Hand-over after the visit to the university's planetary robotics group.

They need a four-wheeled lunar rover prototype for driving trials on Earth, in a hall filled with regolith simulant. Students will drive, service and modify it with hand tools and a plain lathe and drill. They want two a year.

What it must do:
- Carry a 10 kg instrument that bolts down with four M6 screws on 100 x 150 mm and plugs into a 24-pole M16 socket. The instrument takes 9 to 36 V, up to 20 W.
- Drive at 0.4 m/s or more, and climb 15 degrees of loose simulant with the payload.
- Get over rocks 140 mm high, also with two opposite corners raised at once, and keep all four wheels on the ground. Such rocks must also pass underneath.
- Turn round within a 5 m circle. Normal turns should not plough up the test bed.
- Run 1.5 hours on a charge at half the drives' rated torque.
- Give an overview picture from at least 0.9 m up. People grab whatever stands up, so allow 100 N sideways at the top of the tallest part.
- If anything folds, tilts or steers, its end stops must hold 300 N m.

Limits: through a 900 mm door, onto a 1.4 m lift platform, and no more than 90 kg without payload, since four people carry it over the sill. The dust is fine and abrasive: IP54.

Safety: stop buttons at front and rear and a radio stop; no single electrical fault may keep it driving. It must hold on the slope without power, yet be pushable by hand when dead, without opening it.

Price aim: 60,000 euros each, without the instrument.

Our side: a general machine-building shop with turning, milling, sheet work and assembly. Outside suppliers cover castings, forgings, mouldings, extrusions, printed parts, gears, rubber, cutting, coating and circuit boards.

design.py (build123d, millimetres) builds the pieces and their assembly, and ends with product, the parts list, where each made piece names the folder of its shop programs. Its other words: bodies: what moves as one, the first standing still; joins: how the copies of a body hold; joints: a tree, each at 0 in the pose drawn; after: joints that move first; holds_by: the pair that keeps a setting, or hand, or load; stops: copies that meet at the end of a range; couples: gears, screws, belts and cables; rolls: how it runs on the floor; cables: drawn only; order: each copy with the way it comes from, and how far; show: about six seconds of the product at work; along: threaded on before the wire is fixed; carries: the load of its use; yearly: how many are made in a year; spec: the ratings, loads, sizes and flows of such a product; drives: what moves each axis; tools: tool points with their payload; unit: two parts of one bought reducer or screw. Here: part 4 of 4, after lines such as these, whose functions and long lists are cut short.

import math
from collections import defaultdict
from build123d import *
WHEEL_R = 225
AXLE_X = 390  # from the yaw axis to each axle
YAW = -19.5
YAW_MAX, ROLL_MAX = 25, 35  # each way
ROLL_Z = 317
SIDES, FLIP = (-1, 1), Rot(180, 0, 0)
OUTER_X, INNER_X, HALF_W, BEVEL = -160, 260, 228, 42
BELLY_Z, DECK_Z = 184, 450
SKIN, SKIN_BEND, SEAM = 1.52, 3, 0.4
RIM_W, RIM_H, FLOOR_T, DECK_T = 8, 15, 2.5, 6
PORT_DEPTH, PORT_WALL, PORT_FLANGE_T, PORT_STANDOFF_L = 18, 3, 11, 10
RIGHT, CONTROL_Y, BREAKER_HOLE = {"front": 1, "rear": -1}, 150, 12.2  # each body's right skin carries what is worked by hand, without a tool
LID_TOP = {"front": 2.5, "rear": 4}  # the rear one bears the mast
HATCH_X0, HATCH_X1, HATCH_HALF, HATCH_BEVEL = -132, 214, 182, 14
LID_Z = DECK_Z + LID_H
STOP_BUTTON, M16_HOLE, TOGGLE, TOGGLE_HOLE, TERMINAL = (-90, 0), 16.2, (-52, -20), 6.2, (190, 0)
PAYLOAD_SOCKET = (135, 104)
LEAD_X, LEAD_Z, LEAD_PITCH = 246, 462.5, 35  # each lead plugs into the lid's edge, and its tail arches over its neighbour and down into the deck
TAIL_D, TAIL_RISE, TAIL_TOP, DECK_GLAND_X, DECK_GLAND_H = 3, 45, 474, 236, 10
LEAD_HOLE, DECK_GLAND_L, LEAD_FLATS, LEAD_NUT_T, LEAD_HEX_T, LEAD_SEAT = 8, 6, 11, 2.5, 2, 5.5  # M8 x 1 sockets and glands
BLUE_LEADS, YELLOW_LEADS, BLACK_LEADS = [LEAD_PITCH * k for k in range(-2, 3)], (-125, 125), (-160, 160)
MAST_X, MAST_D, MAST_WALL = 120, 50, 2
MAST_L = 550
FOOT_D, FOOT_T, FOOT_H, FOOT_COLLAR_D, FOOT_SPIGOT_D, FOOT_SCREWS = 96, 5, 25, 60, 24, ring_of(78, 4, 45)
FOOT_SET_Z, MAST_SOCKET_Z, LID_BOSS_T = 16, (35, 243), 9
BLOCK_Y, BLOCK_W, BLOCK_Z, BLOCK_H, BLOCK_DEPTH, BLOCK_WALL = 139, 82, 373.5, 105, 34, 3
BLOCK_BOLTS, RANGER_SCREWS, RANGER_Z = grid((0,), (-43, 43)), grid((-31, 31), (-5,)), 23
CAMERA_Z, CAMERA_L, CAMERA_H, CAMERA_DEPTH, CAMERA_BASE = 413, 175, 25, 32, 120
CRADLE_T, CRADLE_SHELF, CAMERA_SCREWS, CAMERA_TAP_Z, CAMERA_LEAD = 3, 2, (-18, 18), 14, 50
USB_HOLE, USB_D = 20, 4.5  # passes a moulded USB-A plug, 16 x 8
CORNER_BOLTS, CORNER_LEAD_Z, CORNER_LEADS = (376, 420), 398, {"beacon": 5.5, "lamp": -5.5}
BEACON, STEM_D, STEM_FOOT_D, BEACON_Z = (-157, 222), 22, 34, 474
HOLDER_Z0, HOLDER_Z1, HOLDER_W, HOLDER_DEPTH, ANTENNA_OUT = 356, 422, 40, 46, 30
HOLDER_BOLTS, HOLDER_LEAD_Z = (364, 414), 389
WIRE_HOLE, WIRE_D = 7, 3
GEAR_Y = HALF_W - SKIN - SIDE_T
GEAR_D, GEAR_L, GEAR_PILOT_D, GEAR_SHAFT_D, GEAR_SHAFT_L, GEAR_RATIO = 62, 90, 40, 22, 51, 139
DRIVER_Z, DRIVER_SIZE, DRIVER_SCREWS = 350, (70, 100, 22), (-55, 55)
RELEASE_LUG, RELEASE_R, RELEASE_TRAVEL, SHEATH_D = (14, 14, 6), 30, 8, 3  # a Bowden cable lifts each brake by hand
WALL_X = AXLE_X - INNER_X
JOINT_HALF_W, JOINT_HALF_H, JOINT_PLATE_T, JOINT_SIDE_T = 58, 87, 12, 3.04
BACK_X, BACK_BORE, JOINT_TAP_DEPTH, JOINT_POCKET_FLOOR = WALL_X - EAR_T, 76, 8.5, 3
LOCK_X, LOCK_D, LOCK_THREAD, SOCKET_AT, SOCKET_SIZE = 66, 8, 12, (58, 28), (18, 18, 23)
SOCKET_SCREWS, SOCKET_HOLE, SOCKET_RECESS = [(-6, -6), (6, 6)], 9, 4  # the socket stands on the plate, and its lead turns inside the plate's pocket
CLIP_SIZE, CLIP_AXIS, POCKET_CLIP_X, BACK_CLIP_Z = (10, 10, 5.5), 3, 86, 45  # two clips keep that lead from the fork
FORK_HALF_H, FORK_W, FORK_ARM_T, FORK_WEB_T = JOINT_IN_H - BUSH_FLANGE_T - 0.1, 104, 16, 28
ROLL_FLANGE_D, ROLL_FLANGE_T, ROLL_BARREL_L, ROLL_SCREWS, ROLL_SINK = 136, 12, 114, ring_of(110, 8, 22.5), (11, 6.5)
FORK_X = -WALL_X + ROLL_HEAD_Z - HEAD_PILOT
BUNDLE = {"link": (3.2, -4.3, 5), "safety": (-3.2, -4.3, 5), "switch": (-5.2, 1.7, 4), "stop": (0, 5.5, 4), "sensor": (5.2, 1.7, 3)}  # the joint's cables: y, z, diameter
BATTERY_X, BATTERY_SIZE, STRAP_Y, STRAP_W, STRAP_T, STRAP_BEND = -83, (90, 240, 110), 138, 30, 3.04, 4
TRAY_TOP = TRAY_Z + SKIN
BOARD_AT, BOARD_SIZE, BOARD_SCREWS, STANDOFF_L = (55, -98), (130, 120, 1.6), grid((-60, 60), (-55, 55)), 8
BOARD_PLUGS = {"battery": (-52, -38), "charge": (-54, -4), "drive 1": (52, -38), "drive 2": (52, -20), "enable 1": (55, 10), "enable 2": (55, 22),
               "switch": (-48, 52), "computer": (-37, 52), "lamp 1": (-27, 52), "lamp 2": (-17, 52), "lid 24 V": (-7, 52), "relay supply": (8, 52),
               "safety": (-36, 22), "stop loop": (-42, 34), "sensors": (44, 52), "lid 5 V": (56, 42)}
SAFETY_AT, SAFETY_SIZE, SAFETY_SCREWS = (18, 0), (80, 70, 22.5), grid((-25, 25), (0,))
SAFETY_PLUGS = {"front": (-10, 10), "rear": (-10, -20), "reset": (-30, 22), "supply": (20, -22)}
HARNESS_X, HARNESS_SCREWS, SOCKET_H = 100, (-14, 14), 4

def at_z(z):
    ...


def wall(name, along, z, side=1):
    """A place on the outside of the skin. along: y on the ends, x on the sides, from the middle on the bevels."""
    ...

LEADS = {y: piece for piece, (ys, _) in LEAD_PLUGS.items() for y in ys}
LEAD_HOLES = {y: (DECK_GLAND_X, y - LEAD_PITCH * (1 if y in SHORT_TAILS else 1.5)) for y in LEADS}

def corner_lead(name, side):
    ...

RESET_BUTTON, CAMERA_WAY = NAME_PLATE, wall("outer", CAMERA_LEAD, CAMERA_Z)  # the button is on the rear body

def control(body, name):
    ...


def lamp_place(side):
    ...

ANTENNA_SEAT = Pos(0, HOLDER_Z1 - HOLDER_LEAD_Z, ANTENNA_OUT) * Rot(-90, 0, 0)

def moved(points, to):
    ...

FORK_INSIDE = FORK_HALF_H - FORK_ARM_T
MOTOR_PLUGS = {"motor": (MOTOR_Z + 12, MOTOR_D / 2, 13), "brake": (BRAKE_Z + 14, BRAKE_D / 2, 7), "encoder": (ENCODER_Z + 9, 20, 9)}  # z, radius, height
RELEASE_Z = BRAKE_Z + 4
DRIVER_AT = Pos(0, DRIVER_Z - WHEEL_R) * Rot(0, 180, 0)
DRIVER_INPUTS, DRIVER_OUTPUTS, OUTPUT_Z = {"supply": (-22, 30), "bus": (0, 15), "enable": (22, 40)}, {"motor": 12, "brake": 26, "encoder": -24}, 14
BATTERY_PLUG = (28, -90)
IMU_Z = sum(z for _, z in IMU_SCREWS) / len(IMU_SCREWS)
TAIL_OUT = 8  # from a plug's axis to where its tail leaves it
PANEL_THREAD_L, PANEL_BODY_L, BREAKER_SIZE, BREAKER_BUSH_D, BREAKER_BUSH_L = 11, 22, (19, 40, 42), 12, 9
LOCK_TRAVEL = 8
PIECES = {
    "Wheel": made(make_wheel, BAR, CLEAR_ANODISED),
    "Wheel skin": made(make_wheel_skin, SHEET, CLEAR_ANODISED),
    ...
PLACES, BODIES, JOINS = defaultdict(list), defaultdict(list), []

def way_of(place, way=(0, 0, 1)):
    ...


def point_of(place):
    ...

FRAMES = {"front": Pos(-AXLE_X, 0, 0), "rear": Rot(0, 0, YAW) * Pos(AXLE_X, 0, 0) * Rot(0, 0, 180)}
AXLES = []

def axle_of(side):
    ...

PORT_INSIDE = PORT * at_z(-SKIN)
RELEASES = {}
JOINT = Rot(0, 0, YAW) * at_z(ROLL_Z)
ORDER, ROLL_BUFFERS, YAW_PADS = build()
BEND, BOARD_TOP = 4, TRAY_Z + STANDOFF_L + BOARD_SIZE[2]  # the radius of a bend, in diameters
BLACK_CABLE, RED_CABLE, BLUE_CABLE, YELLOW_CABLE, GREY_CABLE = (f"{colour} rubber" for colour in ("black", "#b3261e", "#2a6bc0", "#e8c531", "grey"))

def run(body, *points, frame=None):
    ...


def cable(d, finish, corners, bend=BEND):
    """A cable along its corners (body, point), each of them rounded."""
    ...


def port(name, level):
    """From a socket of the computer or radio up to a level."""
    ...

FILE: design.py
def plug(name, level):
    """From a plug of the power board up to a level."""
    (x, y), = moved([BOARD_PLUGS[name]], BOARD_AT)
    return [(x, y, BOARD_TOP), (x, y, level)]


def safety_plug(name, level):
    """From a socket of the safety relay up to a level."""
    (x, y), = moved([SAFETY_PLUGS[name]], SAFETY_AT)
    return [(x, y, TRAY_TOP + SAFETY_SIZE[2] + SOCKET_H), (x, y, level)]


def deck_plug(y, level):
    """From the gland of the lead that plugs into the lid at y, down to a level."""
    return [(*LEAD_HOLES[y], DECK_Z - DECK_GLAND_L), (*LEAD_HOLES[y], level)]


def release_plug(body, way, level):
    """From the contacts of the brake release, out to one side (-1 or 1) and up to a level."""
    x, y, z = point_of(control(body, "release") * Pos(7 * way, 0, 5 - PANEL_BODY_L))
    return [(x, y, z), (x, y + 20 * way, z), (x - 20, y + 20 * way, level)]


def through_wall(place, depth, inside=30):
    return [place * at_z(-inside), place * at_z(depth)]


def drive_cables(side, k):
    gear = axle_of(side) * at_z(GEAR_Y)
    socket = {name: through_wall(gear * DRIVER_AT * Pos(*at, DRIVER_SIZE[2] + SOCKET_H) * FLIP, 0) for name, at in DRIVER_INPUTS.items()}
    yield 5, RED_CABLE, plug(f"drive {k}", DRIVER_Z + DRIVER_INPUTS["supply"][1]) + socket["supply"]
    yield 3, GREY_CABLE, port(f"bus {k}", DRIVER_Z + DRIVER_INPUTS["bus"][1]) + socket["bus"]
    yield 4, YELLOW_CABLE, plug(f"enable {k}", DRIVER_Z + DRIVER_INPUTS["enable"][1]) + socket["enable"]
    for name, x in DRIVER_OUTPUTS.items():
        z, r, height = MOTOR_PLUGS[name]
        y = r + height - 3.5
        start = [(0, y, z + 5), (0, y, z + 25)] if name == "motor" else [(math.copysign(7, -x), y, z), (-x, y, z)]
        way = [*start, (-x, y, -OUTPUT_Z), (-x, DRIVER_Z - WHEEL_R - DRIVER_SIZE[1] / 2 - SOCKET_H, -OUTPUT_Z)]
        yield 5 if name == "motor" else 3, BLACK_CABLE if name == "motor" else GREY_CABLE, [gear * Pos(*p) for p in way]


def sensor_cables(side, k):
    yield 3, GREY_CABLE, port(f"range {k}", BLOCK_Z) + through_wall(wall("outer", side * BLOCK_Y, BLOCK_Z), RANGER_Z - 7)
    high, low = (CORNER_LEAD_Z + z for z in CORNER_LEADS.values())
    yield 3, GREY_CABLE, port(f"beacon {k}", high) + [corner_lead("beacon", side) * at_z(-30), (BEACON[0], side * BEACON[1], high), (BEACON[0], side * BEACON[1], BEACON_Z - 9)]
    yield 3, BLACK_CABLE, plug(f"lamp {k}", low) + through_wall(corner_lead("lamp", side), 10) + [lamp_place(side) * at_z(-14)]


def lid_cables(body):
    for k, y in enumerate(BLUE_LEADS, 1):
        yield 3, BLUE_CABLE, [(HATCH_X1, y, LEAD_Z), (TERMINAL[0] + 8, y, LEAD_Z)]
        if body == "front" or k > 2:
            yield 3, BLUE_CABLE, deck_plug(y, 404 + 4 * k) + port(f"lid {k}", 404 + 4 * k)[::-1]
    for y in YELLOW_LEADS:
        near = math.copysign(1, y)
        yield 3, YELLOW_CABLE, [(HATCH_X1, y, LEAD_Z), (MAST_X, y, LEAD_Z), (STOP_BUTTON[0], 50 * near, 448), (STOP_BUTTON[0], 7 * near, 446)]
    for y, name, finish, level in zip(BLACK_LEADS, ("lid 24 V", "lid 5 V"), (RED_CABLE, GREY_CABLE), (400, 378)):
        yield 3, finish, [(HATCH_X1, y, LEAD_Z), (TERMINAL[0], y, LEAD_Z), (TERMINAL[0], y / 2, LEAD_Z)]
        yield 3, finish, deck_plug(y, level) + plug(name, level)[::-1]
    yield 4, YELLOW_CABLE, release_plug(body, -RIGHT[body], 372) + plug("stop loop", 372)[::-1]
    if body == "front":
        yield 4, YELLOW_CABLE, deck_plug(YELLOW_LEADS[0], 386) + release_plug(body, RIGHT[body], 386)[::-1]
        yield 6, BLUE_CABLE, [(TERMINAL[0] - 8, 60, LEAD_Z), (PAYLOAD_SOCKET[0] + 5, PAYLOAD_SOCKET[1] - 5, LID_Z - PANEL_BODY_L + 5)]
    else:
        yield 4, YELLOW_CABLE, deck_plug(YELLOW_LEADS[1], 394) + port("input 2", 394)[::-1]
        yield 4, YELLOW_CABLE, port("input 1", 386) + release_plug(body, RIGHT[body], 386)[::-1]


def lead_tails(body):
    colours = {"Blue lead": BLUE_CABLE, "Yellow lead": YELLOW_CABLE, "Black lead": BLACK_CABLE}
    aside, up = math.cos(math.radians(TAIL_RISE)), math.sin(math.radians(TAIL_RISE))
    for y, piece in LEADS.items():
        rise = [(LEAD_X, y - aside * along, LEAD_Z + up * along) for along in (TAIL_OUT, (TAIL_TOP - LEAD_Z) / up)]
        yield cable(TAIL_D, colours[piece], run(body, *rise, (*LEAD_HOLES[y], TAIL_TOP), (*LEAD_HOLES[y], DECK_Z + DECK_GLAND_H)))


def release_cables(body):
    """A Bowden cable from each brake, under the tray, to the knob."""
    end_x, end_y, end_z = point_of(control(body, "release") * at_z(-PANEL_BODY_L))
    for side, turn_x in ((RIGHT[body], 140), (-RIGHT[body], 160)):
        x, y, z = RELEASE_LUG[0] / 2, side * (GEAR_Y + RELEASE_Z), WHEEL_R + RELEASE_R
        way = [(x, y, z), (turn_x, y, z), (turn_x + 35, end_y + 3 * side, end_z), (end_x, end_y + 3 * side, end_z)]
        yield cable(SHEATH_D, BLACK_CABLE, run(body, *way), 12)


def battery_cables(body):
    """From the battery through its breaker to the board, and from the charge socket to the board."""
    x, y = BATTERY_X + BATTERY_PLUG[0], BATTERY_PLUG[1]
    battery = (x, y, BELLY_Z + FLOOR_T + BATTERY_SIZE[2] + SOCKET_H)
    line, load = (point_of(control(body, "breaker") * Pos(0, up, -SKIN - BREAKER_SIZE[2])) for up in (12, -12))
    socket = point_of(control(body, "charge") * at_z(-PANEL_BODY_L))
    if body == "front":
        yield 7, RED_CABLE, [battery, (x, y, 335), (-28, y + 70, 335), (-28, CONTROL_Y, 335), (130, CONTROL_Y, 335), (170, *line[1:]), line]
        yield 7, RED_CABLE, [load, (175, *load[1:]), (135, CONTROL_Y, 322), (-18, CONTROL_Y, 322), (-18, y, 322)] + plug("battery", 322)[::-1]
        yield 5, RED_CABLE, [socket, (-10, *socket[1:]), (-10, -50, socket[2])] + plug("charge", socket[2])[::-1]
    else:
        yield 7, RED_CABLE, [battery, (x, y, 335), (x, line[1], 335), (x, *line[1:]), line]
        yield 7, RED_CABLE, [load, (x + 10, *load[1:]), (x + 10, load[1] - 25, 345)] + plug("battery", 345)[::-1]
        yield 5, RED_CABLE, [socket, (-40, *socket[1:])] + plug("charge", socket[2])[::-1]


def body_cables(body):
    yield from battery_cables(body)
    if body == "front":
        x, y, z = point_of(PORT_INSIDE * at_z(-PORT_DEPTH - PANEL_BODY_L))
        yield 4, BLACK_CABLE, [(x, y, z), (x + 17, y, z), (x + 17, y, 357)] + port("aux 1", 357)[::-1]
    yield 4, RED_CABLE, plug("computer", 340) + port("supply", 340)[::-1]
    yield 3, RED_CABLE, plug("sensors", 335) + port("sensor supply", 335)[::-1]
    yield USB_D, BLACK_CABLE, port("camera", CAMERA_Z) + through_wall(CAMERA_WAY, CRADLE_T)
    x = OUTER_X + SKIN + RIM_W + 8
    yield 3, GREY_CABLE, port("inertial", 347) + [(x, 0, 347), (x, 0, IMU_Z + 20)]
    for k, side in enumerate(SIDES, 1):
        yield from drive_cables(side, k)
        yield from sensor_cables(side, k)
    yield from lid_cables(body)


def rear_cables():
    """Safety relay, antennas, main switch and mast."""
    yield 5, YELLOW_CABLE, plug("safety", 328) + safety_plug("rear", 328)[::-1]
    yield 3, RED_CABLE, plug("relay supply", 312) + safety_plug("supply", 312)[::-1]
    x, y, z = point_of(RESET_BUTTON * at_z(-PANEL_BODY_L))
    yield 3, YELLOW_CABLE, safety_plug("reset", 328) + [(x + 18, y, 328), (x + 18, y, z), (x, y, z)]
    for k, side in enumerate(SIDES, 1):
        place = wall("inner bevel", 0, HOLDER_LEAD_Z, side)
        yield 3, BLACK_CABLE, port(f"aux {k}", HOLDER_LEAD_Z) + through_wall(place, ANTENNA_OUT) + [place * ANTENNA_SEAT * at_z(-9)]
    yield 3, BLUE_CABLE, deck_plug(BLUE_LEADS[0], 408) + plug("switch", 408)[::-1]
    z = LID_Z - LID_TOP["rear"] - 6
    yield 4, BLUE_CABLE, [(TERMINAL[0] - 8, -70, z), (MAST_X - 40, -70, z), (TOGGLE[0] + 40, TOGGLE[1], z), (TOGGLE[0] + 6.5, TOGGLE[1], z)]
    base, under = LID_Z + FOOT_T, LID_Z - LID_TOP["rear"] - 10
    yield 4, BLACK_CABLE, [(TERMINAL[0], 0, under), (TERMINAL[0], 0, 438), (MAST_X + 4, 0, 438), (MAST_X + 4, 0, base + MAST_L - 6)]
    for side, z in zip(SIDES, MAST_SOCKET_Z):
        x, y = MAST_X - 3, 4 * side
        yield 3, BLACK_CABLE, [(TERMINAL[0], 5 * y, under), (TERMINAL[0], 5 * y, 440), (x, y, 440), (x, y, base + z), (MAST_X - MAST_D / 2 + 5, 0, base + z)]
    z = base + MAST_SOCKET_Z[0]
    yield 3, BLACK_CABLE, [(MAST_X - MAST_D / 2 - 13, 0, z), (40, 0, z + 3), (-60, -120, z + 3), (BEACON[0] + 11, 12 - BEACON[1], z - 6)]


def to_post(name, level):
    """From a level down to the harness post, and over its saddle."""
    y, z, _ = BUNDLE[name]
    x = HARNESS_X - (22 if z > 0 else 32)
    return [(x, y, level), (x, y, ROLL_Z + z), (HARNESS_X, y, ROLL_Z + z)]


def to_rear_post(name, level):
    return [(x, -y, z) for x, y, z in to_post(name, level)]


def over_joint(name):
    """Out of the roll shaft, in a hanging loop across the yaw axis, and into the rear body."""
    y, z, _ = BUNDLE[name]
    return run("fork", (FORK_X + FORK_WEB_T + 12, y, z), (0, y, z - 35), frame=at_z(ROLL_Z)) + run("rear", (WALL_X - 45, y, z), frame=JOINT)


def joint_cables():
    ends = {"link": (BLACK_CABLE, port("link", 362), port("link", 362)), "switch": (BLUE_CABLE, plug("switch", 355), deck_plug(BLUE_LEADS[1], 400)),
            "stop": (YELLOW_CABLE, deck_plug(YELLOW_LEADS[1], 394), deck_plug(YELLOW_LEADS[0], 394)),
            "safety": (YELLOW_CABLE, plug("safety", 370) + [(58, -76, 370)], safety_plug("front", 354))}
    for name, (finish, front, rear) in ends.items():
        yield cable(BUNDLE[name][2], finish, run("front", *front, *to_post(name, front[-1][2])) + over_joint(name) + run("rear", *(rear + to_rear_post(name, rear[-1][2]))[::-1]))
    y, z, _ = BUNDLE["sensor"]
    yield cable(3, GREY_CABLE, run("front", *port("joint", 351), *to_post("sensor", 351))
                + run("fork", (FORK_X + FORK_WEB_T + 12, y, z), (-40, 0, FORK_INSIDE - 9), (-14, 0, FORK_INSIDE - 9), frame=at_z(ROLL_Z)))
    pocket, back, aside = JOINT_HALF_H - JOINT_POCKET_FLOOR - CLIP_AXIS, BACK_X - CLIP_AXIS, SOCKET_AT[1]
    clipped = [(back, aside, BACK_CLIP_Z - 11), (back, aside, BACK_CLIP_Z + 9), (99, aside, pocket), (*SOCKET_AT, pocket), (*SOCKET_AT, JOINT_HALF_H + SOCKET_RECESS)]
    yield cable(WIRE_D, GREY_CABLE, run("rear", *port("joint", 351), *to_rear_post("sensor", 351)) + run("rear", (96, y, z), (96, 22, 18), *clipped, frame=JOINT), 3.2)
    x, z = INNER_X - ROLL_BARREL_L - 15, ROLL_Z + 35.5
    yield cable(3, GREY_CABLE, run("front", *port("input 1", 384), (x - 16, 0, 384), (x - 16, 0, z), (x, 0, z)))


CABLES = [cable(d, finish, run(body, *points)) for body in FRAMES for d, finish, points in body_cables(body)]
CABLES += [cable(d, finish, run("rear", *points)) for d, finish, points in rear_cables()] + [*joint_cables()]
CABLES += [one for body in FRAMES for one in (*lead_tails(body), *release_cables(body))]


def copies(piece):
    shape = PIECES[piece][1]()
    return [place * shape for place in PLACES[piece]]


if __name__ == "__main__":
    assembly = Compound(children=[
        *copies("Wheel"),  # Wheel
        *copies("Wheel skin"),  # Wheel skin
        *copies("Hub disc"),  # Hub disc
        *copies("Hub cap"),  # Hub cap
        *copies("Screw collar"),  # Screw collar
        *copies("Wheel shaft"),  # Wheel shaft
        *copies("Labyrinth cone"),  # Labyrinth cone
        *copies("Drive housing"),  # Drive housing
        *copies("Inner spacer"),  # Inner spacer
        *copies("Outer spacer"),  # Outer spacer
        *copies("Side plate"),  # Side plate
        *copies("Floor"),  # Floor
        *copies("Deck"),  # Deck
        *copies("Seam post"),  # Seam post
        *copies("Bulkhead"),  # Bulkhead
        *copies("Front left skin"),  # Front left skin
        *copies("Front right skin"),  # Front right skin
        *copies("Rear left skin"),  # Rear left skin
        *copies("Rear right skin"),  # Rear right skin
        *copies("Port cover"),  # Port cover
        *copies("Port gasket"),  # Port gasket
        *copies("Name plate"),  # Name plate
        *copies("Front lid"),  # Front lid
        *copies("Rear lid"),  # Rear lid
        *copies("Lid gasket"),  # Lid gasket
        *copies("Lid clamp"),  # Lid clamp
        *copies("Mast foot"),  # Mast foot
        *copies("Mast"),  # Mast
        *copies("Mast cap"),  # Mast cap
        *copies("Sensor block"),  # Sensor block
        *copies("Camera cradle"),  # Camera cradle
        *copies("Left corner"),  # Left corner
        *copies("Right corner"),  # Right corner
        *copies("Antenna holder"),  # Antenna holder
        *copies("Harness post"),  # Harness post
        *copies("Battery strap"),  # Battery strap
        *copies("Battery pad"),  # Battery pad
        *copies("Tray"),  # Tray
        *copies("Power board"),  # Power board
        *copies("Roll housing"),  # Roll housing
        *copies("Roll shaft"),  # Roll shaft
        *copies("Roll spacer"),  # Roll spacer
        *copies("Fork"),  # Fork
        *copies("Joint top"),  # Joint top
        *copies("Joint bottom"),  # Joint bottom
        *copies("Joint side"),  # Joint side
        *copies("Joint back"),  # Joint back
        *copies("Yaw pin"),  # Yaw pin
        *copies("Fork gland"),  # Fork gland
        *copies("Back gland"),  # Back gland
        *copies("Roll nut"),  # Roll nut
        *copies("Port box"),  # Port box
        *copies("Fork shroud"),  # Fork shroud
        *copies("Yaw felt"),  # Yaw felt
        *copies("Yaw wiper"),  # Yaw wiper
        *copies("Roll inner spacer"),  # Roll inner spacer
        *copies("Gearbox case"),  # Gearbox case
        *copies("Gearbox output"),  # Gearbox output
        *copies("Motor stator"),  # Motor stator
        *copies("Motor rotor"),  # Motor rotor
        *copies("Motor brake"),  # Motor brake
        *copies("Motor encoder"),  # Motor encoder
        *copies("Wear sleeve"),  # Wear sleeve
        *copies("Wheel bearing inner"),  # Wheel bearing inner
        *copies("Wheel bearing outer"),  # Wheel bearing outer
        *copies("Wheel circlip"),  # Wheel circlip
        *copies("Wheel lock nut"),  # Wheel lock nut
        *copies("Wheel seal"),  # Wheel seal
        *copies("Cap O-ring"),  # Cap O-ring
        *copies("Housing O-ring"),  # Housing O-ring
        *copies("Wheel dowel"),  # Wheel dowel
        *copies("Roll bearing inner"),  # Roll bearing inner
        *copies("Roll bearing outer"),  # Roll bearing outer
        *copies("Roll circlip"),  # Roll circlip
        *copies("Roll seal"),  # Roll seal
        *copies("Roll magnet ring"),  # Roll magnet ring
        *copies("Roll read head"),  # Roll read head
        *copies("Head dowel"),  # Head dowel
        *copies("Back dowel"),  # Back dowel
        *copies("Stop buffer"),  # Stop buffer
        *copies("Yaw pad"),  # Yaw pad
        *copies("Yaw bush"),  # Yaw bush
        *copies("Yaw magnet"),  # Yaw magnet
        *copies("Yaw sensor"),  # Yaw sensor
        *copies("Lock plunger case"),  # Lock plunger case
        *copies("Lock plunger pin"),  # Lock plunger pin
        *copies("Service socket"),  # Service socket
        *copies("Cable clip"),  # Cable clip
        *copies("Release case"),  # Release case
        *copies("Release knob"),  # Release knob
        *copies("Motor driver"),  # Motor driver
        *copies("Battery"),  # Battery
        *copies("Computer"),  # Computer
        *copies("Radio"),  # Radio
        *copies("Safety relay"),  # Safety relay
        *copies("Reset button"),  # Reset button
        *copies("Battery breaker"),  # Battery breaker
        *copies("Breaker nut"),  # Breaker nut
        *copies("Charge socket"),  # Charge socket
        *copies("Data socket"),  # Data socket
        *copies("Payload socket"),  # Payload socket
        *copies("Panel nut"),  # Panel nut
        *copies("Inertial unit"),  # Inertial unit
        *copies("Stereo camera"),  # Stereo camera
        *copies("Camera lens"),  # Camera lens
        *copies("Range sensor"),  # Range sensor
        *copies("Lamp"),  # Lamp
        *copies("Lamp lens"),  # Lamp lens
        *copies("Beacon antenna"),  # Beacon antenna
        *copies("Antenna base"),  # Antenna base
        *copies("Antenna rod"),  # Antenna rod
        *copies("Wi-Fi antenna base"),  # Wi-Fi antenna base
        *copies("Wi-Fi antenna rod"),  # Wi-Fi antenna rod
        *copies("Mast camera"),  # Mast camera
        *copies("Mast socket"),  # Mast socket
        *copies("Socket nut"),  # Socket nut
        *copies("Socket cap"),  # Socket cap
        *copies("Star knob"),  # Star knob
        *copies("Stop button"),  # Stop button
        *copies("Button nut"),  # Button nut
        *copies("Main switch"),  # Main switch
        *copies("Switch nut"),  # Switch nut
        *copies("Marker"),  # Marker
        *copies("Blue lead"),  # Blue lead
        *copies("Yellow lead"),  # Yellow lead
        *copies("Black lead"),  # Black lead
        *copies("Lid socket"),  # Lid socket
        *copies("Lid socket nut"),  # Lid socket nut
        *copies("Deck gland"),  # Deck gland
        *copies("Cable tie"),  # Cable tie
        *copies("Grommet"),  # Grommet
        *copies("Split grommet"),  # Split grommet
        *copies("Lid terminal"),  # Lid terminal
        *copies("Tray spacer"),  # Tray spacer
        *copies("Board standoff"),  # Board standoff
        *copies("Port standoff"),  # Port standoff
        *copies("Clinch nut"),  # Clinch nut
        *copies("Insert M4"),  # Insert M4
        *copies("Insert M8"),  # Insert M8
        *copies("Skin screw"),  # Skin screw
        *copies("Port screw"),  # Port screw
        *copies("Frame screw"),  # Frame screw
        *copies("Panel screw"),  # Panel screw
        *copies("Tray screw"),  # Tray screw
        *copies("Front screw"),  # Front screw
        *copies("Lid screw"),  # Lid screw
        *copies("Pin screw"),  # Pin screw
        *copies("Camera screw"),  # Camera screw
        *copies("Socket screw"),  # Socket screw
        *copies("Sensor screw"),  # Sensor screw
        *copies("Gearbox screw"),  # Gearbox screw
        *copies("Back screw"),  # Back screw
        *copies("Foot screw"),  # Foot screw
        *copies("Flange screw"),  # Flange screw
        *copies("Housing screw"),  # Housing screw
        *copies("Roll screw"),  # Roll screw
        *copies("Magnet screw"),  # Magnet screw
        *copies("Nut lock screw"),  # Nut lock screw
        *copies("Fork screw"),  # Fork screw
        *copies("Wheel screw"),  # Wheel screw
        *copies("Cap screw"),  # Cap screw
        *copies("Mast set screw"),  # Mast set screw
        *copies("Tapping screw"),  # Tapping screw
    ])

CENTRE, STOP_TORQUE = [0, 0, ROLL_Z], 300
RATED, PEAK, WHEEL_SPEED = 46, 80, 126  # 0.48 N m at 8.5 A and 0.83 N m at 15 A, x 139 x 0.7; 2920 rpm at the motor
product = {
    "name": "Two-body lunar analogue rover",
    "yearly": 2,
    "pieces": {name: entry for name, (entry, _) in PIECES.items()},
    "bodies": dict(BODIES),
    "joins": JOINS,
    "joints": [
        {"name": "body roll", "type": "hinge", "on": "front", "moves": "fork", "at": CENTRE, "axis": [1, 0, 0], "range": [-ROLL_MAX, ROLL_MAX], "holds_by": "load"},
        {"name": "yaw", "type": "hinge", "on": "fork", "moves": "rear", "at": CENTRE, "axis": [0, 0, 1], "range": [-YAW_MAX - YAW, YAW_MAX - YAW], "holds_by": "load"},
        {"name": "yaw lock", "type": "slide", "on": "rear", "moves": "lock pin", "at": point_of(JOINT * Pos(LOCK_X, 0, JOINT_HALF_H)), "axis": [0, 0, -1], "range": [0, LOCK_TRAVEL],
         "after": {"yaw": -YAW}, "holds_by": ["Lock plunger case-1", "Lock plunger pin-1"]},
        *[{"name": f"{body} brake release", "type": "slide", "on": body, "moves": f"{body} release", "at": point_of(FRAMES[body] * control(body, "release")),
           "axis": way_of(FRAMES[body] * control(body, "release")), "range": [0, RELEASE_TRAVEL], "holds_by": pair} for body, pair in RELEASES.items()],
        *[{"name": f"{a['name']} {part}", "type": "hinge", "on": a["on"], "moves": f"{a['name']} {part}", "at": a["at"], "axis": a["axis"]} for a in AXLES for part in ("wheel", "rotor")],
    ],
    "stops": [*[{"joint": "body roll", "at": s * ROLL_MAX, "between": ["Fork-1", ROLL_BUFFERS[s > 0]]} for s in SIDES],
              *[{"joint": "yaw", "at": s * YAW_MAX - YAW, "between": ["Fork-1", YAW_PADS[s < 0]]} for s in SIDES]],
    "couples": [{"follows": f"{a['name']} rotor", "drive": f"{a['name']} wheel", "ratio": GEAR_RATIO, "between": [a["rotor"], a["output"]], "unit": True} for a in AXLES],
    "drives": [{"joint": f"{a['name']} wheel", "by": [a["stator"], a["rotor"]], "rated": RATED, "peak": PEAK, "speed": WHEEL_SPEED, "brake": True} for a in AXLES],
    "rolls": {"along": [-1, 0, 0], "wheels": [[f"{a['name']} wheel", a["rim"]] for a in AXLES]},
    "tools": [{"on": "Front lid-1", "at": [-AXLE_X, 0, LID_Z], "payload_kg": 10}],

    # Rails, alike in both bodies; each starts at that body's battery (LiFePO4, 25.6 V, 50 A), whose 7 mm cable (2 x 4 mm2, XT60) goes through the 35 A breaker
    #   to the power board. The breaker's toggle stands outside the skin and isolates the battery. The socket near it charges at 29.2 V and 5 A, through a 10 A fuse.
    #   Drive rail: 25.6 V, 17 A rated and 30 A peak, through a 30 A fuse and the drive relay; a 5 mm cable (ETFE pair, 2.5 mm2, XT30) to each motor driver.
    #   Logic rail: 25.6 V, 3.3 A, through a 5 A fuse and one pole of the main switch; cables to the computer (front) or radio and safety relay (rear), and to both lamps.
    #   Enable A and enable B: 25.6 V, 0.2 A each, the two pulse-tested outputs of the safety relay, for both bodies; each works one force-guided relay on each board.
    #   Brake rail: 25.6 V, 0.5 A, from the logic rail through both those relays in series. From between them the drivers' capacitors charge through 10 ohms (2.6 A
    #     at most); the drive relay closes 0.3 s later, and needs enable A and the brake rail. A 4 mm cable takes A, B, brake rail and ground to each driver.
    #   Lid rail: 25.6 V, 1 A, from the logic rail through a 2 A fuse; a red cable and one black lead to the lid, for the payload socket (front) or the mast camera (rear).
    #   Sensor rail: 5 V, 0.9 A of 1 A, from the board's converter on the logic rail; one cable to the sensor sockets of the computer or radio, and a grey one to the other black lead.
    #   Each rail and each safety function has a plug family of its own on the board, and each of a lid's nine sockets a key unlike its neighbours'.
    #   Each board's ground is bonded to its body by one mounting screw; the two grounds meet through the link cable and the safety cable.
    # Each motor (8.5 A rated, 15 A peak) has a 5 mm cable from its own driver; its brake (24 V, 0.25 A) and its encoder each a 3 mm cable from the
    #   same driver's brake output and encoder input; each driver a 3 mm CAN cable from the computer or radio.
    # Each body's release knob lifts its two brakes by Bowden cables, without power, so that the rover can be pushed; while it is out, it holds the stop loop open.
    # Camera (its own 4.5 mm USB lead), inertial unit, two range sensors and two beacons each have a cable to a socket of the computer or radio. The roll read head,
    #   the yaw sensor and the data socket go to the computer; antennas and service socket to the radio.
    # Radio: one rod works on 2.4 and 5 GHz, and carries commands and three H.264 streams of 2 to 4 Mbit/s; the other, on 868 MHz, only the radio stop. Each has a 3 mm
    #   coaxial cable through its holder. The computer encodes the front camera's pictures, and the radio the rear one's.
    # Each lid's terminal has 24 poles, for five blue leads of 4 cores and two black of 2. In front they all go on to the payload socket; at the rear they serve
    #   the main switch, the mast camera's Ethernet and supply, and the mast's two sockets with trigger signals, of which one goes to a beacon.
    # Stop: two channels run from the safety relay over the rear board, through both release knobs, the radio's stop relay and both buttons (yellow leads), and back
    #   over the front board. If either opens, enable A and B drop. Each of these alone takes the drivers' torque, the brakes' supply and the drive relay in both bodies,
    #   whatever the motors feed back; a short to either shows in its test pulses, and drops the other. Only the reset button starts them again, and only when all four
    #   force-guided relays have opened and a monitor relay on each board has seen its drive rail dead, so a welded contact is found.
    # Through the joint: Ethernet, CAN and ground (5 mm), the front board's safety cable (5 mm, 7 cores, none always live), the main switch's second pole (4 mm),
    #   the stop loop (4 mm), and one sensor lead on each side (3 mm).
    # The camera's lead passes its hole with its plug on, and the split grommet is laid round it. The other cables are drawn through their grommets or glands
    #   before their keyed plugs are crimped on; these plugs aren't drawn
    "cables": CABLES,
    # The bodies stand on trestles until the wheels go on, and the cables are laid before the ties and the lids; the order lists neither
    "order": ORDER,
    "carries": [{"on": ["Front lid-1"], "newtons": 100}],
    "show": [{"move": {"roll": 300, "yaw": -YAW}, "seconds": 1.5}, {"move": {"roll": 600, "yaw": -2 * YAW}, "seconds": 1.5},
             {"move": {"roll": 800, "yaw": -YAW, "body roll": 10}, "seconds": 1}, {"move": {"roll": 1000, "body roll": -10}, "seconds": 1.2},
             {"move": {"roll": 1200, "body roll": 0}, "seconds": 0.8}],
    "spec": {"grams": 70000, "volts": 25.6, "ip": 54, "run_hours": 1.5,
             "loads": [{"joint": joint, "newton_metres": STOP_TORQUE} for joint in ("body roll", "yaw")]},
}
